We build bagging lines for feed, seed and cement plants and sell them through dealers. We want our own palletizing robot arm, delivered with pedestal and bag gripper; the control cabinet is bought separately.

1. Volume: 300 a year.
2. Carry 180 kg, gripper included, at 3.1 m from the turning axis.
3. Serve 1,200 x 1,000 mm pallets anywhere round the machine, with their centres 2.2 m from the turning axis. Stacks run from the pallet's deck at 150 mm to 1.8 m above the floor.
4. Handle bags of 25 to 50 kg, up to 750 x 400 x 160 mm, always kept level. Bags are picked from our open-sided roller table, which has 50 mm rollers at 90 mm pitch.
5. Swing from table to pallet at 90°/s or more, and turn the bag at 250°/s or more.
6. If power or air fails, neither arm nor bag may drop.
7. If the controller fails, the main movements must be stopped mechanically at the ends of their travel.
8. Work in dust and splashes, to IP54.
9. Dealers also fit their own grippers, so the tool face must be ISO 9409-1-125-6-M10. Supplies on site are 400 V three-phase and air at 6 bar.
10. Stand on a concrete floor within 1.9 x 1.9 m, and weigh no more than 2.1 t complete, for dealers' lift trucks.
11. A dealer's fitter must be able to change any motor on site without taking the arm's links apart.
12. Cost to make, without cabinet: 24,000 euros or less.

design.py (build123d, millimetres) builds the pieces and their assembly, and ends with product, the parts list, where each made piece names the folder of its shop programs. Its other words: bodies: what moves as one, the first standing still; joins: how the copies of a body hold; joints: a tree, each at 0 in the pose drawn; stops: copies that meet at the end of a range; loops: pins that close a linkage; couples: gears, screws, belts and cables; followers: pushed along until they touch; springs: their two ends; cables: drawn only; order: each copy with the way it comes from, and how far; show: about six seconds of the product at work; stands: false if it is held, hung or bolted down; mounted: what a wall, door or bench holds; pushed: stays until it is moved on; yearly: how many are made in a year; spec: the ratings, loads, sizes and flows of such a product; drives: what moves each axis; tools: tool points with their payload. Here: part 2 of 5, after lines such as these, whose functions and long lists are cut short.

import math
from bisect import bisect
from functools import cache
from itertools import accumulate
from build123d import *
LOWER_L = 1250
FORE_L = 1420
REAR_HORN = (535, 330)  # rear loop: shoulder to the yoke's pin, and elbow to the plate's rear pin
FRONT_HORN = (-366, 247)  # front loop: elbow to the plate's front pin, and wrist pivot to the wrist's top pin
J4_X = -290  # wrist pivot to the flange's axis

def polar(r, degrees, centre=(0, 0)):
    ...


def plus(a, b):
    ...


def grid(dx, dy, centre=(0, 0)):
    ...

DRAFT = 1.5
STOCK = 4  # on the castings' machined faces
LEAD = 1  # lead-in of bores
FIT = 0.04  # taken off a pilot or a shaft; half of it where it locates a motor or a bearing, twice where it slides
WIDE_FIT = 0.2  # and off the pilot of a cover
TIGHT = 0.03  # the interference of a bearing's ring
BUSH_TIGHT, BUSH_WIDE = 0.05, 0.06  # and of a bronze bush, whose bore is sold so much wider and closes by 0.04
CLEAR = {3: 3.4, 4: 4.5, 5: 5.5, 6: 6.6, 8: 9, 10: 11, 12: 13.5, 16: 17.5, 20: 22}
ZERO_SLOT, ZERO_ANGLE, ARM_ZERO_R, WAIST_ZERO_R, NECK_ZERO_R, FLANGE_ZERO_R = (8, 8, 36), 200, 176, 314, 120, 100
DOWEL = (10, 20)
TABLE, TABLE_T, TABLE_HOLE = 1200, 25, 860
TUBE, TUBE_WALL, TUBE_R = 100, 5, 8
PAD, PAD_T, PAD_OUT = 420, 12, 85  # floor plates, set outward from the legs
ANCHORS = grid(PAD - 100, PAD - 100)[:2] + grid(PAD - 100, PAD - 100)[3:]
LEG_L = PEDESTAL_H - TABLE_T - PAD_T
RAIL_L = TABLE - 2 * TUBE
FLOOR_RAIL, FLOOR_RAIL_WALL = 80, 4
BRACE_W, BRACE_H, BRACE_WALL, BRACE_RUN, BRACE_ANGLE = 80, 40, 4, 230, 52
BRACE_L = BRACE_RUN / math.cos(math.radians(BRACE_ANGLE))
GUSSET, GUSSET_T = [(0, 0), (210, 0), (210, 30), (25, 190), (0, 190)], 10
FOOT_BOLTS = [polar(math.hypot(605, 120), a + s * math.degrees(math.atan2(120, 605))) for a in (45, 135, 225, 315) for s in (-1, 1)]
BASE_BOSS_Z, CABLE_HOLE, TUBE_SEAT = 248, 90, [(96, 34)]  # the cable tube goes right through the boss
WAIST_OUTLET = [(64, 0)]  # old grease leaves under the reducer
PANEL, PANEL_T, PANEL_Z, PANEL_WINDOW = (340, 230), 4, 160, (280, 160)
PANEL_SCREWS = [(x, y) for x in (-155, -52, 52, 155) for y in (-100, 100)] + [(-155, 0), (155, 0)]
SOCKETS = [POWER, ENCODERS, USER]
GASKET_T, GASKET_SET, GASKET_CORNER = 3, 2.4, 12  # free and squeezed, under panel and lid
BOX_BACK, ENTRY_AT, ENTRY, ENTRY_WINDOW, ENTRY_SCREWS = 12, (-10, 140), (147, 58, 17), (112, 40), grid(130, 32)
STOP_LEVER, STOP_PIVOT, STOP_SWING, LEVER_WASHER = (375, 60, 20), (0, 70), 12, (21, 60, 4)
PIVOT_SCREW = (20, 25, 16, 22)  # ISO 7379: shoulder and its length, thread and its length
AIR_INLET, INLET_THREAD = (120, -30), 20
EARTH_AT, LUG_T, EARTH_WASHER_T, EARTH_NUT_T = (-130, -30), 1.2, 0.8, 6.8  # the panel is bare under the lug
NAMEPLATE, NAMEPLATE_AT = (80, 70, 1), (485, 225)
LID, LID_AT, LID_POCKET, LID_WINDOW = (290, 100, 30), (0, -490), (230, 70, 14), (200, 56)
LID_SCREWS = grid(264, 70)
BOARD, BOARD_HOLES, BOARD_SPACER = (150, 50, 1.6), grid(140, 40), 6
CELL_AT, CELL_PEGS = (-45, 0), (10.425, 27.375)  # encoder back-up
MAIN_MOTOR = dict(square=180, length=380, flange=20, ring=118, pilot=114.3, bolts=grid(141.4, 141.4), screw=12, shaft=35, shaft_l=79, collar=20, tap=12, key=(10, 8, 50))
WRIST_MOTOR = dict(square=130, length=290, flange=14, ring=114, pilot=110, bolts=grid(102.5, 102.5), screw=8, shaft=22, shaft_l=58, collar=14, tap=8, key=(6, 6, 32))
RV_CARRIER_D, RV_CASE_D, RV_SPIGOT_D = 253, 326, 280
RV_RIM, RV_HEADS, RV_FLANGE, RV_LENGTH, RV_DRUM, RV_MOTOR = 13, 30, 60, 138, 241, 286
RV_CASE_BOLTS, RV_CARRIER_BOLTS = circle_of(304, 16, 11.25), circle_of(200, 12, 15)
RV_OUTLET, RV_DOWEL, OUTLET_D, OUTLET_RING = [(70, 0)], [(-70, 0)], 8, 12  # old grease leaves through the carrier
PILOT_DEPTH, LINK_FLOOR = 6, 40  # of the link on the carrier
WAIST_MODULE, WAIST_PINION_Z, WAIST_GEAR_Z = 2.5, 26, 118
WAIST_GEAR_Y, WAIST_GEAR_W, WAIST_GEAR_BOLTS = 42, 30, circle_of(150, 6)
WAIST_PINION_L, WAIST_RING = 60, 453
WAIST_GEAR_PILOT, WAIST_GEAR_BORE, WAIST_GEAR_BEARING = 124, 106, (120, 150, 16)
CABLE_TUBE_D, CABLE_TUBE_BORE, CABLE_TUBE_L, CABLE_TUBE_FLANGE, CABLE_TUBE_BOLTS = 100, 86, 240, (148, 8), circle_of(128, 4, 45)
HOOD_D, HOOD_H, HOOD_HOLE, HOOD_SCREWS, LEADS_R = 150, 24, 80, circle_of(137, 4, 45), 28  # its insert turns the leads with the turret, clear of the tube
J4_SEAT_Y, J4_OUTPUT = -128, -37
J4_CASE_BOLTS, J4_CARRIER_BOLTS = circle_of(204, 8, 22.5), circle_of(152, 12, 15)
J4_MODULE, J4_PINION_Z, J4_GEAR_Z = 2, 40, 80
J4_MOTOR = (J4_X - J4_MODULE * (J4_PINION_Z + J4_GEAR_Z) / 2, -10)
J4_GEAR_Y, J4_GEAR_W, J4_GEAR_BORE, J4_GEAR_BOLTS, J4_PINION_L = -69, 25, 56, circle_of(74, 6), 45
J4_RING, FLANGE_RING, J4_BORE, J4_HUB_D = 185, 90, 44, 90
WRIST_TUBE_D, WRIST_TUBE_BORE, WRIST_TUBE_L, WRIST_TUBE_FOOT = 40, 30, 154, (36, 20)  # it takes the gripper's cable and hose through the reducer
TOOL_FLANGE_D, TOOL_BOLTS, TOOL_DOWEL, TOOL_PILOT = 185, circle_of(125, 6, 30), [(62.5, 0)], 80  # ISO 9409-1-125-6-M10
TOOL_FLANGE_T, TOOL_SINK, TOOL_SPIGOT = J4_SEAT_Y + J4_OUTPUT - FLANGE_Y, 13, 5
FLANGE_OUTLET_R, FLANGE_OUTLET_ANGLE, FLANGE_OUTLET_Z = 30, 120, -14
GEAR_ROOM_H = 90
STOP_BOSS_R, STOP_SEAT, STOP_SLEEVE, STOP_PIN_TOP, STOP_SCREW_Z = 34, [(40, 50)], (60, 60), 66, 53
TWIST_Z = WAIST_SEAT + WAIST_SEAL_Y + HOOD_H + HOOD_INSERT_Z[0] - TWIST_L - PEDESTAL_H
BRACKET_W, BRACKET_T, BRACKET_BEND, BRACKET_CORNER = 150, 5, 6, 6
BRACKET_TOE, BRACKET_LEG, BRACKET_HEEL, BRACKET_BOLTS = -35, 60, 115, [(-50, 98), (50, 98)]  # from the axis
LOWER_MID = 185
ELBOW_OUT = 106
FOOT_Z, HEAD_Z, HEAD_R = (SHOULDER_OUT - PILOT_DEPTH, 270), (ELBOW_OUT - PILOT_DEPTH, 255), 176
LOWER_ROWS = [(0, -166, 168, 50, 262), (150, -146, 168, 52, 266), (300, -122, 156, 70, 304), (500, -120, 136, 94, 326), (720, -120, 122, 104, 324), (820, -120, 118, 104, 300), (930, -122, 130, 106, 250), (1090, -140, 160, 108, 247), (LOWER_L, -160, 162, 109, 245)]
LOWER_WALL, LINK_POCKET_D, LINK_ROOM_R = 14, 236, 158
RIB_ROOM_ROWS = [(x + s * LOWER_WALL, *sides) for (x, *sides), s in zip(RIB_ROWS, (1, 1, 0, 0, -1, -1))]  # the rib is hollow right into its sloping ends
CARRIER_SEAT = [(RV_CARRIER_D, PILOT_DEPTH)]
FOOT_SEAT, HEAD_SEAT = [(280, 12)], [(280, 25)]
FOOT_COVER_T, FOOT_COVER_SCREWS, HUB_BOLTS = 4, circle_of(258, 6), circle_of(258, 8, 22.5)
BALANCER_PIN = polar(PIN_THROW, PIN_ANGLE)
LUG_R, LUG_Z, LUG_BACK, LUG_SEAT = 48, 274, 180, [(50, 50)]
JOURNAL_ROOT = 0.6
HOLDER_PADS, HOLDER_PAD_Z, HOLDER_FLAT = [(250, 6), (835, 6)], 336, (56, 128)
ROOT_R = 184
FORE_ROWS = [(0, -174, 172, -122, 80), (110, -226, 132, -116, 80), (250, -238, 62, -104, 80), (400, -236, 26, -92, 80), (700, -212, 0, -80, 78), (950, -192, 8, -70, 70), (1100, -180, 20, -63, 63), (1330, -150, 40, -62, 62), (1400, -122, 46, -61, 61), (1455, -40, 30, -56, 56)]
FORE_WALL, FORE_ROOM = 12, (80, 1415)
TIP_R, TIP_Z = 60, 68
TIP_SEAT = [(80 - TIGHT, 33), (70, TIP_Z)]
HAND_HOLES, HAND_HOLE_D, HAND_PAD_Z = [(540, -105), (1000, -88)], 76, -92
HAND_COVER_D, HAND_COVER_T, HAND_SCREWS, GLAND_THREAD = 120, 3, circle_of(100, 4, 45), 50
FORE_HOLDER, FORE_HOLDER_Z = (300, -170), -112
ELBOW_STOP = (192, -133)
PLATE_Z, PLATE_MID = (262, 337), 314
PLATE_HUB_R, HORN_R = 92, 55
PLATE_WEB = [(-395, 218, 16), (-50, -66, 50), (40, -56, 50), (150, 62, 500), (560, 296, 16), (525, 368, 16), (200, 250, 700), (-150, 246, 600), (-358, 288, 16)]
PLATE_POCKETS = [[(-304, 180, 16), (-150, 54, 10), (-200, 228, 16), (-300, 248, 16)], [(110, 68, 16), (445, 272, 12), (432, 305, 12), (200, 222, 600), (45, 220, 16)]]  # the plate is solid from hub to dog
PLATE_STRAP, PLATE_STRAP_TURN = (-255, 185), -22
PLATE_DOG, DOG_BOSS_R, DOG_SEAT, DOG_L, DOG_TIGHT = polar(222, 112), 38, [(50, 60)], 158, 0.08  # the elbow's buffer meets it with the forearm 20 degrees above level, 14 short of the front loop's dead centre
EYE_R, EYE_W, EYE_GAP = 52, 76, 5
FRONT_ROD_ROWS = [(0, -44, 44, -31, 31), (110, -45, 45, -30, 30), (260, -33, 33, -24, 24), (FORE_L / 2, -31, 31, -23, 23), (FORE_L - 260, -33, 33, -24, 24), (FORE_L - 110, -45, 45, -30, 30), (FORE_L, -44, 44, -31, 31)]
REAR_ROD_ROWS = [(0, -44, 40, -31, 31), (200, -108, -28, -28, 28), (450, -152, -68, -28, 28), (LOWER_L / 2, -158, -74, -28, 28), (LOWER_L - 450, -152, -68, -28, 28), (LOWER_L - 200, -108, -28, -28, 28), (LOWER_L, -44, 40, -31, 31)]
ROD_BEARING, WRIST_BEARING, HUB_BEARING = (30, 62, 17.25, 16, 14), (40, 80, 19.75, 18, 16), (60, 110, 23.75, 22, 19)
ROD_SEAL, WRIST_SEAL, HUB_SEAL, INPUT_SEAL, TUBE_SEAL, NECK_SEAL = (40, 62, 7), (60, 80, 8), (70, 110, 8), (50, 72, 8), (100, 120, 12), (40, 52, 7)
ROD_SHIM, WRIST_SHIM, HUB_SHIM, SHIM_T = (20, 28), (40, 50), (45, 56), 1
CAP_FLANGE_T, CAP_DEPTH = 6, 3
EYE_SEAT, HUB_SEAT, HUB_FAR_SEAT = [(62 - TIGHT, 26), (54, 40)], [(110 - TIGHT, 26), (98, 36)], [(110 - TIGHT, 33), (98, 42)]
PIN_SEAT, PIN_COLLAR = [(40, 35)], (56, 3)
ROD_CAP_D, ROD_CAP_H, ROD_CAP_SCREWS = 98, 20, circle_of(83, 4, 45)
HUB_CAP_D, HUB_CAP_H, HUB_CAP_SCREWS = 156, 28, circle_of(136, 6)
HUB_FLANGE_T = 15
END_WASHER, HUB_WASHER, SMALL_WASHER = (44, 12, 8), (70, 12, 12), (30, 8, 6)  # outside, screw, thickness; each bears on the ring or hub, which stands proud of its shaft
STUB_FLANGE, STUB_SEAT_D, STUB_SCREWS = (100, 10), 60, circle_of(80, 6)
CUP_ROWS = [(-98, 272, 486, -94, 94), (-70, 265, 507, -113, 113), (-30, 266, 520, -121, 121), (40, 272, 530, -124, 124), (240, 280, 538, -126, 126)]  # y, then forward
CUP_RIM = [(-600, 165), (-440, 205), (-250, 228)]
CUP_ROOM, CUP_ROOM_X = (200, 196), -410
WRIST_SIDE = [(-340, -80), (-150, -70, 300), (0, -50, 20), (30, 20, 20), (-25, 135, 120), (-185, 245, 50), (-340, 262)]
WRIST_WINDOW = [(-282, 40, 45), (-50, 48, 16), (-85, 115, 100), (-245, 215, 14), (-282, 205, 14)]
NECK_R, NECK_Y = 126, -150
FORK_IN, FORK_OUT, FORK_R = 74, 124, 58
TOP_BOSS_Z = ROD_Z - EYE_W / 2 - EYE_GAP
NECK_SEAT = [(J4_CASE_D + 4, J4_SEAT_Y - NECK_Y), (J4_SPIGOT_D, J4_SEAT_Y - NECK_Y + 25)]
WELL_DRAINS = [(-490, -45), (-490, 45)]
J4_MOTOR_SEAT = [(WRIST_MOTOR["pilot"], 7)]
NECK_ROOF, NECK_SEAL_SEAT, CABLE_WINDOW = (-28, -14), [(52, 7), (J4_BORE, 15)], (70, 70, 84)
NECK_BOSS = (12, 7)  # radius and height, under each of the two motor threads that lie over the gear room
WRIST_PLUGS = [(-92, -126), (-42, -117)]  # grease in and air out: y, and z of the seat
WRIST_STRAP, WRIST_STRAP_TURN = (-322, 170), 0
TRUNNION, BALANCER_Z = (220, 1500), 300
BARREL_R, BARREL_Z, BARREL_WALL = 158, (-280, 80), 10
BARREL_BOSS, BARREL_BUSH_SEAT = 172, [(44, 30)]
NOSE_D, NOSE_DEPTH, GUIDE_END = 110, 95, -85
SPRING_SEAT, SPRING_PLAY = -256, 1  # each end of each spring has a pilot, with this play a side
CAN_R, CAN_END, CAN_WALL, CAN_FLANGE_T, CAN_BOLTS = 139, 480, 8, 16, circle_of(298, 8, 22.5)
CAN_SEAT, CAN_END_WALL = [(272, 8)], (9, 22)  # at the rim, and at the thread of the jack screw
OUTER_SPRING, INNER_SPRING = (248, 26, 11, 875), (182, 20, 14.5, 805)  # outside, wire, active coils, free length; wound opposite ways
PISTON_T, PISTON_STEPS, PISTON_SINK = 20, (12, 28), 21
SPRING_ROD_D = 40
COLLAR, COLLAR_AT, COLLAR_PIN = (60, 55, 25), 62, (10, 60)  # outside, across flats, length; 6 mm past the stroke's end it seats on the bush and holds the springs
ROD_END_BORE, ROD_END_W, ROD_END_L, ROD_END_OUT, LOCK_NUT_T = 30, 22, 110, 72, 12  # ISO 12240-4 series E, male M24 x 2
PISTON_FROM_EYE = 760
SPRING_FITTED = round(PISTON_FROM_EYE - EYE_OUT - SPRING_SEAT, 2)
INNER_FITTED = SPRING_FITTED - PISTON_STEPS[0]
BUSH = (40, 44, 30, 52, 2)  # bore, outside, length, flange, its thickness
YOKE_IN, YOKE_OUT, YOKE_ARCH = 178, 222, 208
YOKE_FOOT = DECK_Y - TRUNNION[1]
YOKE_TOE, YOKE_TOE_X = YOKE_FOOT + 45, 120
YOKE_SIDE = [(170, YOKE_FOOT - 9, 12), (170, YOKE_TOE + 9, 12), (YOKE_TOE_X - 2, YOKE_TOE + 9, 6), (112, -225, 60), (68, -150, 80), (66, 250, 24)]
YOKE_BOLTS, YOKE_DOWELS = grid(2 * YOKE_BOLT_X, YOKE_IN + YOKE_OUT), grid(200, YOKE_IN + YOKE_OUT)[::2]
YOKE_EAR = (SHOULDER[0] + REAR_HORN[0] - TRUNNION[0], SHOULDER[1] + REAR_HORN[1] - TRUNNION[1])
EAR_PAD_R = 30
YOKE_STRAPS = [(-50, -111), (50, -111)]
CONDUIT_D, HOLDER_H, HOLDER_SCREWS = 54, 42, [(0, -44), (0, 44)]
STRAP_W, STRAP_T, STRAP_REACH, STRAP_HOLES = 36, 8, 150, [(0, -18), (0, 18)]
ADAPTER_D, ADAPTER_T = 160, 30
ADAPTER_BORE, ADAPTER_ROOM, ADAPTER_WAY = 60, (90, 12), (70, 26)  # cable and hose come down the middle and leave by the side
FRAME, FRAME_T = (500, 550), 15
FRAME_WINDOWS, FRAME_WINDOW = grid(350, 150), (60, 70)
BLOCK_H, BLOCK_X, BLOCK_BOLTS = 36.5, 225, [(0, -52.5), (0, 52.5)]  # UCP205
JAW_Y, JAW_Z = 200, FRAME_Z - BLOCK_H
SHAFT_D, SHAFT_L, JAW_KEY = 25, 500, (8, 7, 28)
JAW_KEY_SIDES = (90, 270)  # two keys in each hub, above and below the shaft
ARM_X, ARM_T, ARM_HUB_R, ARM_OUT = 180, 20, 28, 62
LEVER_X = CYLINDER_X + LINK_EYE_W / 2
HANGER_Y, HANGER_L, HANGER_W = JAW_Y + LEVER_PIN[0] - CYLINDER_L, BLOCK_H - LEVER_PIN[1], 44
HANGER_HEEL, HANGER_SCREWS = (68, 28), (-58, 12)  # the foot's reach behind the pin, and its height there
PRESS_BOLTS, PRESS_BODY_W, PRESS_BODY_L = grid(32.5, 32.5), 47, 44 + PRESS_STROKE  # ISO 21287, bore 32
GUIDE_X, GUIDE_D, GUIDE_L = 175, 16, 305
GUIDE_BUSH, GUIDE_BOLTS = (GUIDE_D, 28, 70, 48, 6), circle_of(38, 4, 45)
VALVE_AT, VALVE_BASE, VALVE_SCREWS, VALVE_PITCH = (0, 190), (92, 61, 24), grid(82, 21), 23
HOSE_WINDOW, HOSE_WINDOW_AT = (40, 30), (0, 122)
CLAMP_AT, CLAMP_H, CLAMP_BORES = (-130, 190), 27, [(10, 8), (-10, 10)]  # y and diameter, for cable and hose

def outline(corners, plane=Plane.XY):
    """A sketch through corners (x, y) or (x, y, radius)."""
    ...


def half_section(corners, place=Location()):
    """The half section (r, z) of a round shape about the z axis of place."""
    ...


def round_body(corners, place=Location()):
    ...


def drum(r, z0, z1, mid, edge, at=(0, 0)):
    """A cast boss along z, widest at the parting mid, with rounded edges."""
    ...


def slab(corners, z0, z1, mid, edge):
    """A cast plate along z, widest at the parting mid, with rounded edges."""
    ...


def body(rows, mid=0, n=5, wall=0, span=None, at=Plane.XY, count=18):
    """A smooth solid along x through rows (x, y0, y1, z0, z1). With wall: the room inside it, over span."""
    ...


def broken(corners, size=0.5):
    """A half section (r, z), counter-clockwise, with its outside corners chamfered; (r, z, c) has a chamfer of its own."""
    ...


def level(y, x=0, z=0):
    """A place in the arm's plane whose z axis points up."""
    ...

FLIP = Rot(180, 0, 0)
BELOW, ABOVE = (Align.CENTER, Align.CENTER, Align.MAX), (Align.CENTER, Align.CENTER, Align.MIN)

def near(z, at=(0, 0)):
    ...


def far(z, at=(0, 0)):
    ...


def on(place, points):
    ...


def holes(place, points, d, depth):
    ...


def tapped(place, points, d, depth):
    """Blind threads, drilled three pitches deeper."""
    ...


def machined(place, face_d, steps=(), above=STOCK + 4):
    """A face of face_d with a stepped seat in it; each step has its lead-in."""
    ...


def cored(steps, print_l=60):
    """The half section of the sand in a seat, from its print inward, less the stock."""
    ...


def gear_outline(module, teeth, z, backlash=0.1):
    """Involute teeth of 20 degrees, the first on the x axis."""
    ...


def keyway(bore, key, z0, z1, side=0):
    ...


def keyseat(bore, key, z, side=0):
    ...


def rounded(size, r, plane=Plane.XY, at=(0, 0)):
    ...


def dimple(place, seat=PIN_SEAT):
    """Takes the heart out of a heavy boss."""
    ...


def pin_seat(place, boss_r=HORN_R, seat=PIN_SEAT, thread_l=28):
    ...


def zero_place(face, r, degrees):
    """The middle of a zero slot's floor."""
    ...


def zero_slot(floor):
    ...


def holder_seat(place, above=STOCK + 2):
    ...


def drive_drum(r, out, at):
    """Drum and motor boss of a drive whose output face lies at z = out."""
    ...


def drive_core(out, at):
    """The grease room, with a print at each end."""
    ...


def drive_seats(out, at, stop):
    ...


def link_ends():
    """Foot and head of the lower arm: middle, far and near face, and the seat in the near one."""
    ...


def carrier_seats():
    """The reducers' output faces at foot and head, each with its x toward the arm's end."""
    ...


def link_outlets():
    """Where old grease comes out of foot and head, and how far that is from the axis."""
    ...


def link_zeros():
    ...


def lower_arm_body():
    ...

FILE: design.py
@cache
def lower_arm_cores():
    with BuildPart() as core:
        add(body(LOWER_ROWS, LOWER_MID, wall=LOWER_WALL, span=(50, LOWER_L - 50), count=26))
        add(body(RIB_ROOM_ROWS, LOWER_MID, n=3, wall=LOWER_WALL))
        for at, z0, z1, seat in link_ends():
            floor = z0 + PILOT_DEPTH + LINK_FLOOR + 2
            add(round_body([(0, z0 - 10), (RV_CARRIER_D / 2 + 14, z0 - 10), (RV_CARRIER_D / 2 + 14, floor), (0, floor)], Pos(*at)), mode=Mode.SUBTRACT)
            add(round_body([(0, z1 - 45), (165, z1 - 45), (165, z1 + 10), (0, z1 + 10)], Pos(*at)), mode=Mode.SUBTRACT)
            add(round_body([*cored(seat, 80), (LINK_POCKET_D / 2, STOCK - seat[0][1]), (LINK_POCKET_D / 2, -50), (LINK_ROOM_R, -54, 10), (LINK_ROOM_R, floor + 4 - z1, 10), (LINK_POCKET_D / 2, floor - z1), (0, floor - z1)], near(z1, at)))
    return [core.part]


def make_lower_arm():
    with BuildPart() as arm:
        add(lower_arm_body())
        add(lower_arm_cores(), mode=Mode.SUBTRACT)
        for at, z0, z1, seat in link_ends():
            machined(far(z0, at), 2 * HEAD_R + 4, CARRIER_SEAT)
            holes(far(z0 + PILOT_DEPTH, at), RV_CARRIER_BOLTS, CLEAR[16], LINK_FLOOR)
            holes(near(z0 + PILOT_DEPTH + LINK_FLOOR + 3, at), RV_CARRIER_BOLTS, 32, 3)
            machined(near(z1, at), seat[0][0] + 4, seat, 2)
        for seat, (outlet, r), zero in zip(carrier_seats(), link_outlets(), link_zeros()):
            holes(seat * FLIP, RV_DOWEL, DOWEL[0], DOWEL[1] / 2 + 2)
            holes(seat * FLIP, RV_OUTLET, OUTLET_D, LINK_FLOOR / 2 + 7)
            holes(outlet, [(0, 0)], OUTLET_D + 2, r - RV_OUTLET[0][0] + 6)
            tapped(outlet, [(0, 0)], 14, 18)
            zero_slot(zero)
        tapped(near(FOOT_Z[1] - FOOT_SEAT[0][1]), FOOT_COVER_SCREWS, 6, 14)
        tapped(near(HEAD_Z[1] - HEAD_SEAT[0][1], (LOWER_L, 0)), HUB_BOLTS, 10, 20)
        pin_seat(near(LUG_Z, BALANCER_PIN), LUG_R, LUG_SEAT)
        for pad in HOLDER_PADS:
            holder_seat(near(HOLDER_PAD_Z, pad))
    return arm.part


# ---------------------------------------------------------------- forearm
@cache
def forearm_body():
    with BuildPart() as arm:
        add(body(FORE_ROWS, n=6, count=34))
        add(drive_drum(ROOT_R, ELBOW_OUT, (0, 0)))
        add(drum(TIP_R, -TIP_Z - STOCK, TIP_Z + STOCK, 0, 4, (FORE_L, 0)))
        add(drum(STOP_BOSS_R, -20, ELBOW_OUT - RV_RIM + STOCK, 0, 4, ELBOW_STOP))
        dimple(near(ELBOW_OUT - RV_RIM, ELBOW_STOP), STOP_SEAT)
        for at in HAND_HOLES:
            add(drum(HAND_COVER_D / 2 + 5, HAND_PAD_Z - STOCK, -30, -40, 4, at))
        add(slab([(*c, 12) for c in grid(122, 48, FORE_HOLDER)], FORE_HOLDER_Z - STOCK, -50, -60, 3))
    return arm.part


@cache
def forearm_cores():
    with BuildPart() as room:
        add(body(FORE_ROWS, n=6, wall=FORE_WALL, span=FORE_ROOM, count=34))
        add([drum(ROOT_R - 6, -140, 100, 0, 4), drum(TIP_R - 4, -80, 80, 0, 4, (FORE_L, 0)), round_body([(0, 6), (14, 6, 4), (16, 30, 6), (STOP_BOSS_R - 1, 32, 6), (STOP_BOSS_R, 100), (0, 100)], Pos(*ELBOW_STOP))], mode=Mode.SUBTRACT)
        for at in HAND_HOLES:
            add(drum(HAND_HOLE_D / 2, HAND_PAD_Z - 70, -20, -40, 4, at))
    return [room.part, drive_core(ELBOW_OUT, (0, 0)), drum(31, -TIP_Z - 45, TIP_Z + 45, 0, 2, (FORE_L, 0))]


def make_forearm():
    with BuildPart() as arm:
        add(forearm_body())
        add(forearm_cores(), mode=Mode.SUBTRACT)
        drive_seats(ELBOW_OUT, (0, 0), ELBOW_STOP)
        for side in (near(TIP_Z, (FORE_L, 0)), far(-TIP_Z, (FORE_L, 0))):
            machined(side, 2 * TIP_R + 4, TIP_SEAT)
        for at in HAND_HOLES:
            machined(far(HAND_PAD_Z, at), HAND_COVER_D + 14)
            tapped(far(HAND_PAD_Z, at), HAND_SCREWS, 6, 11)
        holder_seat(far(FORE_HOLDER_Z, FORE_HOLDER) * Rot(0, 0, 90))
    return arm.part


# ---------------------------------------------------------------- levelling plate and rods
@cache
def plate_body():
    with BuildPart() as plate:
        add(slab(PLATE_WEB, PLATE_Z[0] + 5, PLATE_Z[1] - 7, PLATE_MID, 9))
        for pocket in PLATE_POCKETS:
            extrude(outline(pocket, Plane.XY.offset(PLATE_MID)), -50, taper=-3, mode=Mode.SUBTRACT)
        add(drum(PLATE_HUB_R, PLATE_Z[0] - STOCK, PLATE_Z[1] + STOCK, PLATE_MID, 4))
        add(drum(DOG_BOSS_R, PLATE_Z[0] - STOCK, PLATE_MID + 8, PLATE_MID, 3, PLATE_DOG))
        dimple(far(PLATE_Z[0], PLATE_DOG))
        for horn in (FRONT_HORN, REAR_HORN):
            add(drum(HORN_R, PLATE_Z[0] - STOCK, PLATE_Z[1], PLATE_MID, 5, horn))
            dimple(far(PLATE_Z[0], horn))
        add(drum(40, PLATE_MID - 8, PLATE_Z[1] + STOCK, PLATE_MID, 3, PLATE_STRAP))
    return plate.part


def plate_cores():
    return [drum(HUB_SEAT[1][0] / 2 - STOCK, PLATE_Z[0] - 40, PLATE_Z[1] + 40, PLATE_MID, 2)]


def hub_seats():
    return [(near(PLATE_Z[1]), HUB_SEAT), (far(PLATE_Z[0]), HUB_FAR_SEAT)]


def make_levelling_plate():
    with BuildPart() as plate:
        add(plate_body())
        add(plate_cores(), mode=Mode.SUBTRACT)
        for face, seat in hub_seats():
            machined(face, 2 * PLATE_HUB_R + 4, seat)
        tapped(near(PLATE_Z[1]), HUB_CAP_SCREWS, 6, 14)
        for horn in (FRONT_HORN, REAR_HORN):
            pin_seat(far(PLATE_Z[0], horn))
        machined(far(PLATE_Z[0], PLATE_DOG), 2 * DOG_BOSS_R + 6, DOG_SEAT)
        machined(near(PLATE_Z[1], PLATE_STRAP), 84)
        tapped(near(PLATE_Z[1], PLATE_STRAP) * Rot(0, 0, PLATE_STRAP_TURN), STRAP_HOLES, 8, 18)
    return plate.part


def rod_eyes(length, crossed):
    """The faces that carry the caps; a crossed rod has its second on the near side."""
    return [far(-EYE_W / 2), near(EYE_W / 2, (length, 0)) if crossed else far(-EYE_W / 2, (length, 0))]


def rod_body(rows):
    with BuildPart() as rod:
        add(body(rows, n=3.5, count=24))
        for x in (0, rows[-1][0]):
            add(drum(EYE_R, -EYE_W / 2 - STOCK, EYE_W / 2 + STOCK, 0, 4, (x, 0)))
    return rod.part


def rod_cores(length):
    return [drum(EYE_SEAT[1][0] / 2 - STOCK, -EYE_W / 2 - 30, EYE_W / 2 + 30, 0, 2, (x, 0)) for x in (0, length)]


def levelling_rod(rows, crossed):
    with BuildPart() as rod:
        add(rod_body(rows))
        add(rod_cores(rows[-1][0]), mode=Mode.SUBTRACT)
        for eye in rod_eyes(rows[-1][0], crossed):
            for face in (eye, eye * far(-EYE_W)):
                machined(face, 2 * EYE_R + 4, EYE_SEAT)
            tapped(eye, ROD_CAP_SCREWS, 5, 12)
    return rod.part


def make_front_rod():
    return levelling_rod(FRONT_ROD_ROWS, True)


def make_rear_rod():
    return levelling_rod(REAR_ROD_ROWS, False)


# ---------------------------------------------------------------- wrist
NECK_ZERO = zero_place(level(NECK_Y, J4_X) * FLIP, NECK_ZERO_R, 180)


@cache
def wrist_body():
    with BuildPart() as wrist:
        add(body(CUP_ROWS, n=4, at=Plane(origin=(0, 0, 0), x_dir=(0, 1, 0), z_dir=(0, 0, 1)), count=26))
        add(slab(WRIST_SIDE, 6 - FORK_OUT, FORK_OUT - 6, 0, 10))
        for way in (1, -1):
            extrude(outline(WRIST_WINDOW), FORK_OUT + 6, dir=(0, 0, way), taper=-DRAFT, mode=Mode.SUBTRACT)
        add(drum(FORK_R, -FORK_OUT - STOCK, FORK_OUT + STOCK, 0, 4))
        add(round_body([(0, NECK_Y - STOCK - 4), (NECK_R, NECK_Y - STOCK, 3), (NECK_R + 3, -76, 10), (NECK_R - 30, -45), (0, -45)], level(0, J4_X)))
        add(drum(HORN_R + 3, -20, TOP_BOSS_Z + STOCK, 0, 4, FRONT_HORN))
        dimple(near(TOP_BOSS_Z, FRONT_HORN))
        add(drum(40, -FORK_OUT - STOCK, -60, -70, 3, WRIST_STRAP))
    return wrist.part


@cache
def wrist_cores():
    """One core: motor well, gear room, the gap of the fork, and all that lies over the rim on the far side of the strut."""
    with BuildPart() as core:
        extrude(outline([*CUP_RIM, (-250, 320), (-600, 320)], Plane.XY.offset(-140)), 290)
        add(drum(HORN_R + 8, CUP_ROOM[1] / 2, 200, 150, 4, FRONT_HORN), mode=Mode.SUBTRACT)
        extrude(outline([(-345, 150), (-230, 150), (-230, 330), (-345, 330)], Plane.XY.offset(FORK_IN)), 100, mode=Mode.SUBTRACT)
        extrude(rounded(CUP_ROOM, 40, Plane(level(J4_MOTOR[1] + STOCK, CUP_ROOM_X))), 320)
        extrude(outline([(-158, -110), (90, -110), (90, 320), (-320, 320), (-320, 150), (-283, 150), (-283, NECK_ROOF[1], 12), (-180, NECK_ROOF[1], 20), (-150, -60, 20)], Plane.XY.offset(-FORK_IN)), 2 * FORK_IN)
        extrude(outline([(-283, 42), (-60, 42), (-20, 70), (90, 70), (90, 320), (-283, 320)], Plane.XY.offset(-FORK_IN + 1)), -67)
        add(round_body([*cored(NECK_SEAT, 50), (88, STOCK - NECK_SEAT[1][1] - 4), (88, NECK_Y - NECK_ROOF[0], 8), (J4_BORE / 2 - STOCK, NECK_Y - NECK_ROOF[0]), (J4_BORE / 2 - STOCK, NECK_Y), (0, NECK_Y)], level(NECK_Y, J4_X) * FLIP))
        extrude(rounded(CABLE_WINDOW, 12, Plane(level(NECK_ROOF[1], J4_X))), CABLE_WINDOW[2])
        add(round_body([(0, -86), (50, -86, 8), (80, -56, 8), (80, -32, 6), (50, -32), (50, 0), (0, 0)], level(0, J4_MOTOR[0])))
        with Locations(*on(level(NECK_ROOF[0], J4_MOTOR[0]), [p for p in WRIST_MOTOR["bolts"] if p[0] > 0])):
            add(round_body([(0, -NECK_BOSS[1]), (NECK_BOSS[0], -NECK_BOSS[1], 2), (NECK_BOSS[0] + 2, 1), (0, 1)]), mode=Mode.SUBTRACT)
    return [core.part]


def make_wrist_housing():
    with BuildPart() as wrist:
        add(wrist_body())
        add(wrist_cores(), mode=Mode.SUBTRACT)
        machined(level(NECK_Y, J4_X) * FLIP, 2 * NECK_R + 8, NECK_SEAT, 12)
        tapped(level(J4_SEAT_Y, J4_X) * FLIP, J4_CASE_BOLTS, 8, 17)
        machined(level(NECK_ROOF[0], J4_X) * FLIP, NECK_SEAL[1] + 4, NECK_SEAL_SEAT)
        zero_slot(NECK_ZERO)
        motor = level(J4_MOTOR[1], J4_MOTOR[0])
        extrude(rounded((136, 136), 10, Plane(motor)), STOCK + 1, mode=Mode.SUBTRACT)
        machined(motor, 120, J4_MOTOR_SEAT)
        tapped(motor, WRIST_MOTOR["bolts"], 8, 13)
        for side in (near(FORK_OUT), far(-FORK_OUT)):
            machined(side, 2 * FORK_R + 4, [(STUB_SEAT_D, FORK_OUT - FORK_IN)])
            tapped(side, STUB_SCREWS, 8, 18)
        pin_seat(near(TOP_BOSS_Z, FRONT_HORN), HORN_R + 3)
        holes(level(0), WELL_DRAINS, 8, 100)
        for y, z in WRIST_PLUGS:
            holes(far(z - 6, (J4_X, y)), [(0, 0)], 22, 6)
            holes(far(z, (J4_X, y)), [(0, 0)], 14, 45)
        machined(far(-FORK_OUT, WRIST_STRAP), 84)
        tapped(far(-FORK_OUT, WRIST_STRAP) * Rot(0, 0, WRIST_STRAP_TURN), STRAP_HOLES, 8, 18)
    return wrist.part


# ---------------------------------------------------------------- balancer: yoke, barrel and can
@cache
def yoke_body():
    with BuildPart() as yoke:
        add(slab(YOKE_SIDE + [(-c[0], *c[1:]) for c in YOKE_SIDE[::-1]], -YOKE_OUT - STOCK, YOKE_OUT + STOCK, 0, 3))
        add(drum(HORN_R, PLATE_Z[0] - BALANCER_Z + 2, PLATE_Z[1] - BALANCER_Z, 0, 5, YOKE_EAR))
        add(drum(EAR_PAD_R, PLATE_Z[0] - BALANCER_Z - STOCK, 10, 0, 2, YOKE_EAR))
        add(slab([(YOKE_EAR[0] - 38, 225, 8), (60, 225, 8), (YOKE_EAR[0] + 45, YOKE_EAR[1] + 15, 8), (YOKE_EAR[0] - 42, YOKE_EAR[1], 8)], -32, 32, 0, 5))
        dimple(far(PLATE_Z[0] - BALANCER_Z, YOKE_EAR))
    return yoke.part


def yoke_cores():
    with BuildPart() as arch:
        extrude(outline([(YOKE_FOOT - 30, -YOKE_IN), (YOKE_ARCH, -YOKE_IN, 30), (YOKE_ARCH, YOKE_IN, 30), (YOKE_FOOT - 30, YOKE_IN)], Plane.YZ), 200, both=True)
    return [arch.part]

def make_yoke():
    with BuildPart() as yoke:
        add(yoke_body())
        add(yoke_cores(), mode=Mode.SUBTRACT)
        with Locations((0, YOKE_FOOT - 10, 0)):
            Box(400, 20, 500, mode=Mode.SUBTRACT)
        for side in (near(YOKE_OUT), far(-YOKE_OUT)):
            extrude(rounded((400, 760), 10, Plane(side)), STOCK + 2, mode=Mode.SUBTRACT)
            machined(side, 70, [(STUB_SEAT_D, YOKE_OUT - YOKE_IN)])
            tapped(side, STUB_SCREWS, 8, 18)
        for s in (-1, 1):
            extrude(rounded((70, 30), 10, Plane.XY, (s * (YOKE_TOE_X + 35), YOKE_TOE + 15)), YOKE_OUT, both=True, mode=Mode.SUBTRACT)
        holes(level(YOKE_TOE), YOKE_BOLTS, CLEAR[16], YOKE_TOE - YOKE_FOOT)
        for dowel in on(level(YOKE_FOOT), YOKE_DOWELS):
            holes(dowel * FLIP, [(0, 0)], DOWEL[0], DOWEL[1] / 2 + 2)
        for at in YOKE_STRAPS:
            tapped(near(YOKE_OUT, at), STRAP_HOLES, 8, 18)
        pin_seat(far(PLATE_Z[0] - BALANCER_Z, YOKE_EAR), EAR_PAD_R)
    return yoke.part


def pilot_d(spring):
    return spring[0] - 2 * spring[1] - 2 * SPRING_PLAY


def trunnion_faces():
    return [Rot(90 * s, 0, 0) * near(BARREL_BOSS) for s in (-1, 1)]


@cache
def barrel_body():
    front, back = BARREL_Z
    with BuildPart() as barrel:
        add(round_body([(0, front), (BARREL_R - 22, front, 30), (BARREL_R - 2, front + 50, 60), (BARREL_R, back - 40), (BARREL_R + 3, back - 30), (BARREL_R + 3, back + STOCK, 2), (0, back + STOCK)]))
        add(Rot(90, 0, 0) * drum(48, -BARREL_BOSS - STOCK, BARREL_BOSS + STOCK, 0, 4))
    return barrel.part


@cache
def barrel_cores():
    front, back, r = *BARREL_Z, BARREL_R - BARREL_WALL - 2
    mouth, outer, inner = CAN_SEAT[0][0] / 2 - STOCK, OUTER_SPRING[0] / 2 + SPRING_PLAY, pilot_d(INNER_SPRING) / 2
    with BuildPart() as room:
        add(round_body([(0, front - 72), (NOSE_D / 2, front - 70), (NOSE_D / 2, front + NOSE_DEPTH - STOCK, 6), (18, front + NOSE_DEPTH - STOCK), (18, GUIDE_END + STOCK), (36, GUIDE_END + STOCK, 4), (40, front + NOSE_DEPTH + 16, 10),
                        (inner - 3, front + NOSE_DEPTH + 14, 10), (inner, SPRING_SEAT + 18), (inner, SPRING_SEAT, SPRING_PLAY), (outer, SPRING_SEAT, SPRING_PLAY), (outer, SPRING_SEAT + 16, 4), (r, front + 70, 30), (r, back - 50, 10), (mouth, back - 30), (mouth, back + 100), (0, back + 104)]))
        for face in trunnion_faces():
            add(face * drum(46, -42, 0, -20, 8), mode=Mode.SUBTRACT)
    return [room.part]


def make_barrel():
    front, back = BARREL_Z
    with BuildPart() as barrel:
        add(barrel_body())
        add(barrel_cores(), mode=Mode.SUBTRACT)
        machined(near(back), 2 * BARREL_R + 12, CAN_SEAT, 12)
        tapped(near(back), CAN_BOLTS, 8, 16)
        machined(far(front + NOSE_DEPTH), 70, [(BUSH[1], GUIDE_END + STOCK - front - NOSE_DEPTH)])
        for face in trunnion_faces():
            machined(face, 100, BARREL_BUSH_SEAT)
    return barrel.part


def can_profile(stock):
    """The can's outside (r, z), from the axis at its mouth to the axis at its end."""
    back = BARREL_Z[1]
    spigot, flange = (CAN_SEAT[0][0] - WIDE_FIT) / 2 + stock, BARREL_R + 1 + stock
    return [(0, back - 6 - stock), (spigot, back - 6 - stock), (spigot, back - stock), (flange - stock / 5, back - stock), (flange, back + CAN_FLANGE_T), (CAN_R + 3, back + CAN_FLANGE_T), (CAN_R - 4.5, CAN_END - 3, 26), (0, CAN_END)]


def can_cores():
    r = CAN_R - 2 - CAN_WALL
    return [round_body([(0, -120), (r - 4, -120), (r + 1, BARREL_Z[1] - 10), (r, CAN_END - 3 - CAN_END_WALL[0], 18), (0, CAN_END - CAN_END_WALL[1])])]


def make_spring_can():
    with BuildPart() as can:
        revolve(half_section(can_profile(0)), Axis.Z)
        add(can_cores(), mode=Mode.SUBTRACT)
        holes(near(BARREL_Z[1] + CAN_FLANGE_T), CAN_BOLTS, CLEAR[8], CAN_FLANGE_T)
        holes(near(CAN_END), [(0, 0)], 14, CAN_END_WALL[1])
    return can.part


# ---------------------------------------------------------------- cut plates and sawn tubes
def cut_plate(shape, thickness, *drilled):
    """A flat piece on z = 0; drilled: (points, diameter)."""
    with BuildPart() as plate:
        extrude(shape, thickness, dir=(0, 0, 1))
        for points, d in drilled:
            holes(near(thickness), points, d, thickness)
    return plate.part


def disc(d):
    with BuildSketch() as sketch:
        Circle(d / 2)
    return sketch.sketch


def box_tube(w, h, wall, start, end):
    with BuildPart() as tube:
        with BuildSketch(Plane.YZ.offset(start)):
            RectangleRounded(w, h, TUBE_R)
            RectangleRounded(w - 2 * wall, h - 2 * wall, TUBE_R - wall, mode=Mode.SUBTRACT)
        extrude(amount=end - start)
    return tube.part


def make_table():
    return cut_plate(rounded((TABLE, TABLE), TUBE_R), TABLE_T, ([(0, 0)], TABLE_HOLE), (FOOT_BOLTS, 20))


def make_leg():
    return box_tube(TUBE, TUBE, TUBE_WALL, 0, LEG_L)


def make_top_rail():
    return box_tube(TUBE, TUBE, TUBE_WALL, -RAIL_L / 2, RAIL_L / 2)


def make_floor_rail():
    return box_tube(FLOOR_RAIL, FLOOR_RAIL, FLOOR_RAIL_WALL, -RAIL_L / 2, RAIL_L / 2)


def make_knee_brace():
    with BuildPart() as brace:
        add(box_tube(BRACE_W, BRACE_H, BRACE_WALL, -BRACE_H, BRACE_L + BRACE_H))
        split(bisect_by=Plane((0, 0, 0), z_dir=Vector(1, 0, 0).rotate(Axis.Y, BRACE_ANGLE)))
        split(bisect_by=Plane((BRACE_L, 0, 0), z_dir=Vector(0, 0, -1).rotate(Axis.Y, BRACE_ANGLE)))
    return brace.part


def make_gusset():
    return cut_plate(outline(GUSSET), GUSSET_T)


def make_floor_plate():
    return cut_plate(rounded((PAD, PAD), 12), PAD_T, (ANCHORS, 22))


def make_connector_panel():
    with BuildPart() as panel:
        add(cut_plate(rounded(PANEL, 8), PANEL_T, (PANEL_SCREWS, CLEAR[6]), ([AIR_INLET], INLET_THREAD + 0.5), ([EARTH_AT], CLEAR[8])))
        for socket in SOCKETS:  # cut-outs of the bulkhead housings
            extrude(rounded(socket["cut"], 2, at=socket["at"]), PANEL_T, mode=Mode.SUBTRACT)
            holes(near(PANEL_T, socket["at"]), socket["screws"], socket["screw"], PANEL_T)
    return panel.part


def gasket(size, corner, window, screws):
    with BuildPart() as sheet:
        add(cut_plate(rounded(size, corner), GASKET_T, (screws, CLEAR[6])))
        extrude(rounded(window, GASKET_CORNER), GASKET_T, mode=Mode.SUBTRACT)
    return sheet.part


def make_panel_gasket():
    return gasket(PANEL, 8, PANEL_WINDOW, PANEL_SCREWS)


def make_lid_gasket():
    return gasket(LID, 10, LID_POCKET, LID_SCREWS)


def make_stop_lever():
    long, wide, thickness = STOP_LEVER
    with BuildSketch() as sketch:
        SlotCenterPoint((0, long / 2), (0, long), wide)
    return cut_plate(sketch.sketch, thickness, ([(0, 0)], PIVOT_SCREW[0]))


def make_rod_collar():
    """A spanner on its flats holds the spring rod."""
    d, across, length = COLLAR
    with BuildPart() as collar:
        revolve(half_section(stepped(SPRING_ROD_D + WIDE_FIT / 2, 0, (d, length))), Axis.Z)
        Box(2 * d, across, 2 * length, mode=Mode.INTERSECT)
        holes(Pos(d / 2, 0, length / 2) * Rot(0, 90, 0), [(0, 0)], COLLAR_PIN[0], d)
    return collar.part


def make_nameplate():
    return cut_plate(rounded(NAMEPLATE, 4), NAMEPLATE[2])


def make_battery_lid():
    with BuildPart() as lid:
        add(cut_plate(rounded(LID, 10), LID[2], (LID_SCREWS, CLEAR[6])))
        extrude(rounded(LID_POCKET, 10), LID_POCKET[2], mode=Mode.SUBTRACT)
        tapped(far(LID_POCKET[2]), BOARD_HOLES, 3, 10)
    return lid.part


def make_battery_board():
    return cut_plate(outline(grid(*BOARD[:2])), BOARD[2], (BOARD_HOLES + [plus(CELL_AT, (x, 0)) for x in CELL_PEGS], 3.2))


def make_foot_cover():
    return cut_plate(disc(FOOT_SEAT[0][0] - 1), FOOT_COVER_T, (FOOT_COVER_SCREWS, CLEAR[6]))


def make_hand_cover():
    return cut_plate(disc(HAND_COVER_D), HAND_COVER_T, (HAND_SCREWS, CLEAR[6]), ([(0, 0)], GLAND_THREAD + 0.5))


def washer(d, screw, thickness):
    return cut_plate(disc(d), thickness, ([(0, 0)], CLEAR[screw]))


def make_end_washer():
    return washer(*END_WASHER)


def make_hub_washer():
    return washer(*HUB_WASHER)


def make_small_washer():
    return washer(*SMALL_WASHER)


def make_conduit_strap():
    low, high = STRAP_HOLES[0][1] - 14, STRAP_REACH + HOLDER_SCREWS[1][1] + 12
    return cut_plate(rounded((STRAP_W, high - low), 5, at=(0, (low + high) / 2)), STRAP_T, (STRAP_HOLES, CLEAR[8]), ([plus(p, (0, STRAP_REACH)) for p in HOLDER_SCREWS], 6))


def make_cable_bracket():
    """A Z that hangs under the base's boss; its foot carries the plate that grips the leads."""
    top, seat, inner, outer = BASE_BOSS_Z, TWIST_Z - ENTRY[2], BRACKET_BEND, BRACKET_BEND + BRACKET_T
    side = [(BRACKET_TOE, seat - BRACKET_T), (BRACKET_LEG + BRACKET_T, seat - BRACKET_T, outer), (BRACKET_LEG + BRACKET_T, top - BRACKET_T, inner), (BRACKET_HEEL, top - BRACKET_T),
            (BRACKET_HEEL, top), (BRACKET_LEG, top, outer), (BRACKET_LEG, seat, inner), (BRACKET_TOE, seat)]
    with BuildPart() as bracket:
        extrude(outline(side, Plane.YZ), BRACKET_W / 2, both=True)
        ends = bracket.edges().filter_by(Axis.Z).group_by(Axis.Y)
        fillet(ends[0] + ends[-1], BRACKET_CORNER)
        extrude(rounded(ENTRY_WINDOW, BRACKET_CORNER, Plane.XY.offset(seat)), -BRACKET_T, mode=Mode.SUBTRACT)
        holes(near(seat), ENTRY_SCREWS, 5, BRACKET_T)
        holes(near(top), BRACKET_BOLTS, CLEAR[8], BRACKET_T)
    return bracket.part


# ---------------------------------------------------------------- turned pieces: half sections (r, z), counter-clockwise
def ring(outside, inside, z0, z1, edge=0.5):
    return broken([(inside / 2, z0), (outside / 2, z0), (outside / 2, z1), (inside / 2, z1)], edge)


def turned(corners, *drilled):
    """drilled: (place, points, diameter, depth)."""
    with BuildPart() as piece:
        revolve(half_section(corners), Axis.Z)
        for hole in drilled:
            holes(*hole)
    return piece.part


def stepped(bore, z0, *steps):
    """A shaft from z0 through steps (diameter, where it ends)."""
    corners, z = [(bore / 2, z0)], z0
    for d, end in steps:
        corners += [(d / 2, z), (d / 2, end)]
        z = end
    return broken([*corners, (bore / 2, z)])


def cone_front(bearing):
    """How far a cone's front face lies inside its cup's back."""
    return bearing[2] - bearing[3]


TUBE_FOOT = 1 - TUBE_SEAT[0][1]


def make_cable_tube():
    return turned(stepped(CABLE_TUBE_BORE, TUBE_FOOT, (TUBE_SEAT[0][0] - WIDE_FIT, 0), CABLE_TUBE_FLANGE, (CABLE_TUBE_D - FIT, CABLE_TUBE_L)), (near(CABLE_TUBE_FLANGE[1]), CABLE_TUBE_BOLTS, CLEAR[6], CABLE_TUBE_FLANGE[1]),
                  (near(CABLE_TUBE_FLANGE[1]), WAIST_OUTLET, OUTLET_D, CABLE_TUBE_FLANGE[1]))


PIN_SHOULDER = EYE_GAP + EYE_SEAT[0][1] - ROD_BEARING[2]
PIN_CLAMP = 2 * EYE_GAP + EYE_W - PIN_SHOULDER
BALL_SHOULDER = BALANCER_Z - ROD_END_W / 2 - LUG_Z


def journal_end(bore, d, z):
    """The end of a journal that a ring slides onto, with its lead-in."""
    return [((d - FIT / 2) / 2, z - LEAD), ((d - FIT / 2) / 2 - LEAD, z), (bore / 2, z)]


def make_rod_pin():
    """The screw draws its collar onto the boss."""
    bore, foot, spigot, collar, land = CLEAR[12], 0.5 - PIN_SEAT[0][1], (PIN_SEAT[0][0] - FIT / 2) / 2, PIN_COLLAR[0] / 2, ROD_SEAL[0] / 2
    end = journal_end(bore, ROD_BEARING[0], PIN_CLAMP - SHIM_T)
    return turned(broken([(bore / 2, foot), (spigot, foot), (spigot, 0), (collar, 0), (collar, PIN_COLLAR[1]), (land, PIN_COLLAR[1]), (land, PIN_SHOULDER), (end[0][0], PIN_SHOULDER), *end]))


def make_balancer_pin():
    """29 kN bend its journal with 125 MPa; it stays as tempered, and has a radius at the root."""
    bore, foot, spigot = CLEAR[12], -LUG_SEAT[0][1], (LUG_SEAT[0][0] - FIT / 2) / 2
    end = journal_end(bore, ROD_END_BORE, BALL_SHOULDER + ROD_END_W - 0.5)
    root = (end[0][0], BALL_SHOULDER)
    corners = broken([(bore / 2, foot), (spigot, foot), (spigot, 3), (ROD_END_BORE / 2 + 3, BALL_SHOULDER), root, *end])
    return turned([(*c, JOURNAL_ROOT) if c == root else c for c in corners])


def bearing_cap(d, height, bearing, screws, screw):
    """It keeps the grease in, with which the bearings are packed for life; the dome covers the pin's screw."""
    spigot, room = (bearing[1] - WIDE_FIT) / 2, bearing[1] / 2 - 5
    corners = [(0, height - 4), (room, height - 4), (room, -CAP_DEPTH), (spigot, -CAP_DEPTH), (spigot, 0), (d / 2, 0), (d / 2, CAP_FLANGE_T), (spigot + 2, CAP_FLANGE_T), (spigot + 2, height, 3), (0, height)]
    return turned(broken(corners), (near(CAP_FLANGE_T), screws, CLEAR[screw], CAP_FLANGE_T))


def make_rod_cap():
    return bearing_cap(ROD_CAP_D, ROD_CAP_H, ROD_BEARING, ROD_CAP_SCREWS, 5)


def make_hub_cap():
    return bearing_cap(HUB_CAP_D, HUB_CAP_H, HUB_BEARING, HUB_CAP_SCREWS, 6)


def make_cable_hood():
    flange, wall, room = (HOOD_D - WIDE_FIT) / 2, TUBE_SEAL[1] / 2 + 2, CABLE_TUBE_D / 2 + 6
    corners = [(HOOD_HOLE / 2, HOOD_H - 4), (room, HOOD_H - 4), (room, 0), (flange, 0), (flange, CAP_FLANGE_T), (wall, CAP_FLANGE_T), (wall, HOOD_H, 2), (HOOD_HOLE / 2, HOOD_H)]
    return turned(broken(corners), (near(CAP_FLANGE_T), HOOD_SCREWS, CLEAR[5], CAP_FLANGE_T))


HUB_Z = HEAD_Z[1] - HEAD_SEAT[0][1]
HUB_SHOULDER = PLATE_Z[0] + HUB_FAR_SEAT[0][1] - HUB_BEARING[2] - HUB_Z
HUB_CLAMP = PLATE_Z[1] - HUB_SEAT[0][1] + HUB_BEARING[2] - HUB_Z


def make_elbow_hub():
    flange, land, end = (HEAD_SEAT[0][0] - FIT) / 2, HUB_SEAL[0] / 2, journal_end(0, HUB_BEARING[0], HUB_CLAMP - SHIM_T)
    with BuildPart() as hub:
        revolve(half_section(broken([(0, 0), (flange, 0), (flange, HUB_FLANGE_T), (land, HUB_FLANGE_T), (land, HUB_SHOULDER), (end[0][0], HUB_SHOULDER), *end])), Axis.Z)
        holes(near(HUB_FLANGE_T), HUB_BOLTS, CLEAR[10], HUB_FLANGE_T)
        tapped(near(HUB_CLAMP - SHIM_T), [(0, 0)], 12, 26)
    return hub.part


def stub_pin(shoulder, journal_d, journal_l):
    return turned(stepped(0, -shoulder - journal_l, (journal_d, -shoulder), (STUB_SEAT_D - FIT / 2, 0), STUB_FLANGE), (near(STUB_FLANGE[1]), STUB_SCREWS, CLEAR[8], STUB_FLANGE[1]))


WRIST_CUP_Z = TIP_Z - TIP_SEAT[0][1]


def make_wrist_pin():
    return stub_pin(FORK_OUT - WRIST_CUP_Z - WRIST_BEARING[2] - SHIM_T, WRIST_BEARING[0], WRIST_BEARING[3] + SHIM_T)


def make_trunnion_pin():
    return stub_pin(YOKE_OUT - BARREL_BOSS - BUSH[4] - 0.2, BUSH[0] - 2 * FIT, BUSH[2])


def make_plate_dog():
    d, depth = DOG_SEAT[0]
    return turned(broken([(0, -depth), ((d + DOG_TIGHT) / 2, -depth), ((d + DOG_TIGHT) / 2, DOG_L), (0, DOG_L)], LEAD))


def make_stop_pin():
    """One sunk screw holds it in its boss; the head keeps the buffer on."""
    (d, depth), bore = STOP_SEAT[0], CLEAR[12] / 2
    r = d / 2 - FIT
    return turned(broken([(bore, -depth), (r, -depth), (r, STOP_SLEEVE[1]), (r + 6, STOP_SLEEVE[1]), (r + 6, STOP_PIN_TOP), (10, STOP_PIN_TOP), (10, STOP_SCREW_Z), (bore, STOP_SCREW_Z, 0)]))


SPRING_ROD_L = PISTON_FROM_EYE - PISTON_STEPS[1] - ROD_END_OUT


def make_spring_rod():
    with BuildPart() as rod:
        Cylinder(SPRING_ROD_D / 2 - FIT, SPRING_ROD_L, align=ABOVE)
        tapped(far(0), [(0, 0)], 24, ROD_END_L - ROD_END_OUT + 4)
        tapped(near(SPRING_ROD_L), [(0, 0)], 20, 38)
        holes(Pos(SPRING_ROD_D / 2, 0, COLLAR_AT) * Rot(0, 90, 0), [(0, 0)], COLLAR_PIN[0], SPRING_ROD_D)
    return rod.part


def make_spring_plate():
    """A step centres each spring; the bolt's head is sunk."""
    (seat, end), inner, outer, rim, sunk = PISTON_STEPS, pilot_d(INNER_SPRING) / 2, pilot_d(OUTER_SPRING) / 2, OUTER_SPRING[0] / 2, PISTON_T - PISTON_SINK
    return turned(broken([(10.25, -end), (inner, -end, 2), (inner, -seat), (outer, -seat, 2), (outer, 0), (rim, 0), (rim, PISTON_T), (17, PISTON_T), (17, sunk), (10.25, sunk)]))


def coil(fitted, outside, wire, *_):
    return turned(ring(outside, outside - 2 * wire, 0, fitted, 0))


def make_outer_spring():
    return coil(SPRING_FITTED, *OUTER_SPRING)


def make_inner_spring():
    return coil(INNER_FITTED, *INNER_SPRING)


FLANGE_OUTLET = Rot(0, 0, FLANGE_OUTLET_ANGLE) * Pos(TOOL_FLANGE_D / 2, 0, FLANGE_OUTLET_Z) * Rot(0, 90, 0)
FLANGE_ZERO = zero_place(far(-TOOL_FLANGE_T), FLANGE_ZERO_R, 180)


def make_wrist_tube():
    bore, foot, r = WRIST_TUBE_BORE / 2, (WRIST_TUBE_FOOT[0] + BUSH_TIGHT) / 2, (WRIST_TUBE_D - FIT) / 2
    return turned(broken([(bore, 0.5 - WRIST_TUBE_FOOT[1]), (foot, 0.5 - WRIST_TUBE_FOOT[1]), (foot, 0), (r, 0), (r, WRIST_TUBE_L, LEAD), (bore, WRIST_TUBE_L, 2)]))


def make_tool_flange():
    """Its face is ISO 9409-1-125-6-M10."""
    face, pilot, bore, seat, floor = -TOOL_FLANGE_T, TOOL_PILOT / 2, WRIST_TUBE_BORE / 2, WRIST_TUBE_FOOT[0] / 2, TOOL_SPIGOT - WRIST_TUBE_FOOT[1]
    with BuildPart() as flange:
        add(turned(broken([(bore, face + 8, 2), (pilot, face + 8), (pilot, face), (TOOL_FLANGE_D / 2, face, 1), (TOOL_FLANGE_D / 2, 0, 1), (pilot - FIT / 2, 0), (pilot - FIT / 2, TOOL_SPIGOT),
                           (seat, TOOL_SPIGOT), (seat, floor), (bore, floor)])))
        holes(near(TOOL_SPIGOT), [polar(FLANGE_OUTLET_R, FLANGE_OUTLET_ANGLE)], OUTLET_D - 2, TOOL_SPIGOT - FLANGE_OUTLET_Z + 5)
        holes(FLANGE_OUTLET, [(0, 0)], OUTLET_D, TOOL_FLANGE_D / 2 - FLANGE_OUTLET_R + 4)
        tapped(FLANGE_OUTLET, [(0, 0)], 14, 14)
        zero_slot(FLANGE_ZERO)
        holes(far(face), J4_CARRIER_BOLTS, CLEAR[8], TOOL_FLANGE_T)
        holes(far(face), J4_CARRIER_BOLTS, 14, TOOL_SINK)
        holes(far(face), TOOL_DOWEL, 10, 14)
        tapped(far(face), TOOL_BOLTS, 10, 18)
    return flange.part


# ---------------------------------------------------------------- gears
def gear(module, teeth, width, blank):
    """Its teeth stand on z = 0."""
    with BuildPart() as wheel:
        revolve(half_section(blank), Axis.Z)
        with BuildSketch() as gaps:
            Circle(module * (teeth / 2 + 2))
            add(gear_outline(module, teeth, 0), mode=Mode.SUBTRACT)
        extrude(gaps.sketch, width, mode=Mode.SUBTRACT)
    return wheel.part


def waist_gear_blank():
    shoulder, bore = GEAR_ROOM_H - WAIST_GEAR_Y, WAIST_GEAR_BORE / 2
    hub, tip, top = (WAIST_GEAR_BEARING[0] + TIGHT / 2) / 2, WAIST_MODULE * (WAIST_GEAR_Z / 2 + 1), shoulder + WAIST_GEAR_BEARING[2]
    return broken([(bore, 5), (WAIST_GEAR_PILOT / 2, 5), (WAIST_GEAR_PILOT / 2, 0), (tip, 0, 0), (tip, WAIST_GEAR_W, 0), (hub + 4, WAIST_GEAR_W), (hub + 4, shoulder), (hub, shoulder), (hub, top), (bore, top)])


def keyed_blank(module, teeth, width, bore, hub_d, length):
    tip, hub = module * (teeth / 2 + 1), [(hub_d / 2, width), (hub_d / 2, length)] if length > width else []
    return broken([(bore / 2, 0), (tip, 0, 0), (tip, width, 0), *hub, (bore / 2, length)])


def keyed_gear(module, teeth, width, bore, hub_d, length, key):
    with BuildPart() as wheel:
        add(gear(module, teeth, width, keyed_blank(module, teeth, width, bore, hub_d, length)))
        keyway(bore, key, 0, length)
    return wheel.part


WAIST_PINION = (WAIST_MODULE, WAIST_PINION_Z, WAIST_GEAR_W, MAIN_MOTOR["shaft"], 56, WAIST_PINION_L, MAIN_MOTOR["key"])
WRIST_PINION = (J4_MODULE, J4_PINION_Z, J4_GEAR_W, WRIST_MOTOR["shaft"], 44, J4_PINION_L, WRIST_MOTOR["key"])
WRIST_GEAR_BLANK = keyed_blank(J4_MODULE, J4_GEAR_Z, J4_GEAR_W, J4_GEAR_BORE, 0, J4_GEAR_W)


def make_waist_gear():
    with BuildPart() as wheel:
        add(gear(WAIST_MODULE, WAIST_GEAR_Z, WAIST_GEAR_W, waist_gear_blank()))
        holes(near(WAIST_GEAR_W), WAIST_GEAR_BOLTS, CLEAR[8], WAIST_GEAR_W)
    return wheel.part


def make_waist_pinion():
    return keyed_gear(*WAIST_PINION)


def make_wrist_pinion():
    return keyed_gear(*WRIST_PINION)


def make_wrist_gear():
    with BuildPart() as wheel:
        add(gear(J4_MODULE, J4_GEAR_Z, J4_GEAR_W, WRIST_GEAR_BLANK))
        holes(near(J4_GEAR_W), J4_GEAR_BOLTS, CLEAR[6], J4_GEAR_W)
    return wheel.part


# ---------------------------------------------------------------- gripper
ADAPTER_EXIT = far(ADAPTER_ROOM[1] - ADAPTER_T, (-(ADAPTER_D + ADAPTER_ROOM[0]) / 4, 0))


def make_adapter():
    pilot, bore, room, roof = TOOL_PILOT / 2 - FIT / 2, ADAPTER_BORE / 2, ADAPTER_ROOM[0] / 2, ADAPTER_ROOM[1] - ADAPTER_T
    with BuildPart() as adapter:
        revolve(half_section(broken([(bore, roof, 3), (room, roof), (room, -ADAPTER_T), (ADAPTER_D / 2, -ADAPTER_T, 1), (ADAPTER_D / 2, 0, 1), (pilot, 0), (pilot, 6), (bore, 6)])), Axis.Z)
        holes(near(0), TOOL_BOLTS, CLEAR[10], ADAPTER_T)
        holes(near(0), TOOL_DOWEL, DOWEL[0], DOWEL[1] / 2)
        extrude(rounded(ADAPTER_WAY, 10, Plane(ADAPTER_EXIT)), ADAPTER_ROOM[1], mode=Mode.SUBTRACT)
    return adapter.part


def both_ways(points):
    """Points of one jaw, and the same turned half round for the other."""
    return [(s * x, s * y) for s in (1, -1) for x, y in points]


BLOCKS = [(-BLOCK_X, JAW_Y), (BLOCK_X, JAW_Y)]
GUIDES = both_ways([(GUIDE_X, 0)])  # the bushes have play in the frame, and are set to the rods
HANGER_BOLTS = [(LEVER_X + ARM_T / 2, HANGER_Y + y) for y in HANGER_SCREWS]


def make_gripper_frame():
    with BuildPart() as frame:
        add(cut_plate(rounded(FRAME, 20), FRAME_T, (TOOL_BOLTS, CLEAR[10]), (PRESS_BOLTS, CLEAR[6]), (both_ways(HANGER_BOLTS), CLEAR[8]), (both_ways([plus(b, p) for b in BLOCKS for p in BLOCK_BOLTS]), 12),
                      (GUIDES, GUIDE_BUSH[1] + 0.6), ([plus(g, p) for g in GUIDES for p in GUIDE_BOLTS] + [plus(VALVE_AT, p) for p in VALVE_SCREWS], 4), ([CLAMP_AT], 6)))
        extrude(rounded(HOSE_WINDOW, 10, at=HOSE_WINDOW_AT), FRAME_T, mode=Mode.SUBTRACT)
        for window in FRAME_WINDOWS:
            extrude(rounded(FRAME_WINDOW, 14, at=window), FRAME_T, mode=Mode.SUBTRACT)
    return frame.part


SHAFT_KEYS = (-ARM_X, LEVER_X + ARM_T / 2, ARM_X)
JAW_KEYSEATS = [(z, side) for side in JAW_KEY_SIDES for z in SHAFT_KEYS]


def make_jaw_shaft():
    with BuildPart() as shaft:
        Cylinder((SHAFT_D - FIT) / 2, SHAFT_L)
        for z, side in JAW_KEYSEATS:
            keyseat(SHAFT_D, JAW_KEY, z, side)
    return shaft.part


def arm_shape(corners):
    with BuildSketch() as sketch:
        Circle(ARM_HUB_R)
        add(outline(corners))
    return sketch.sketch
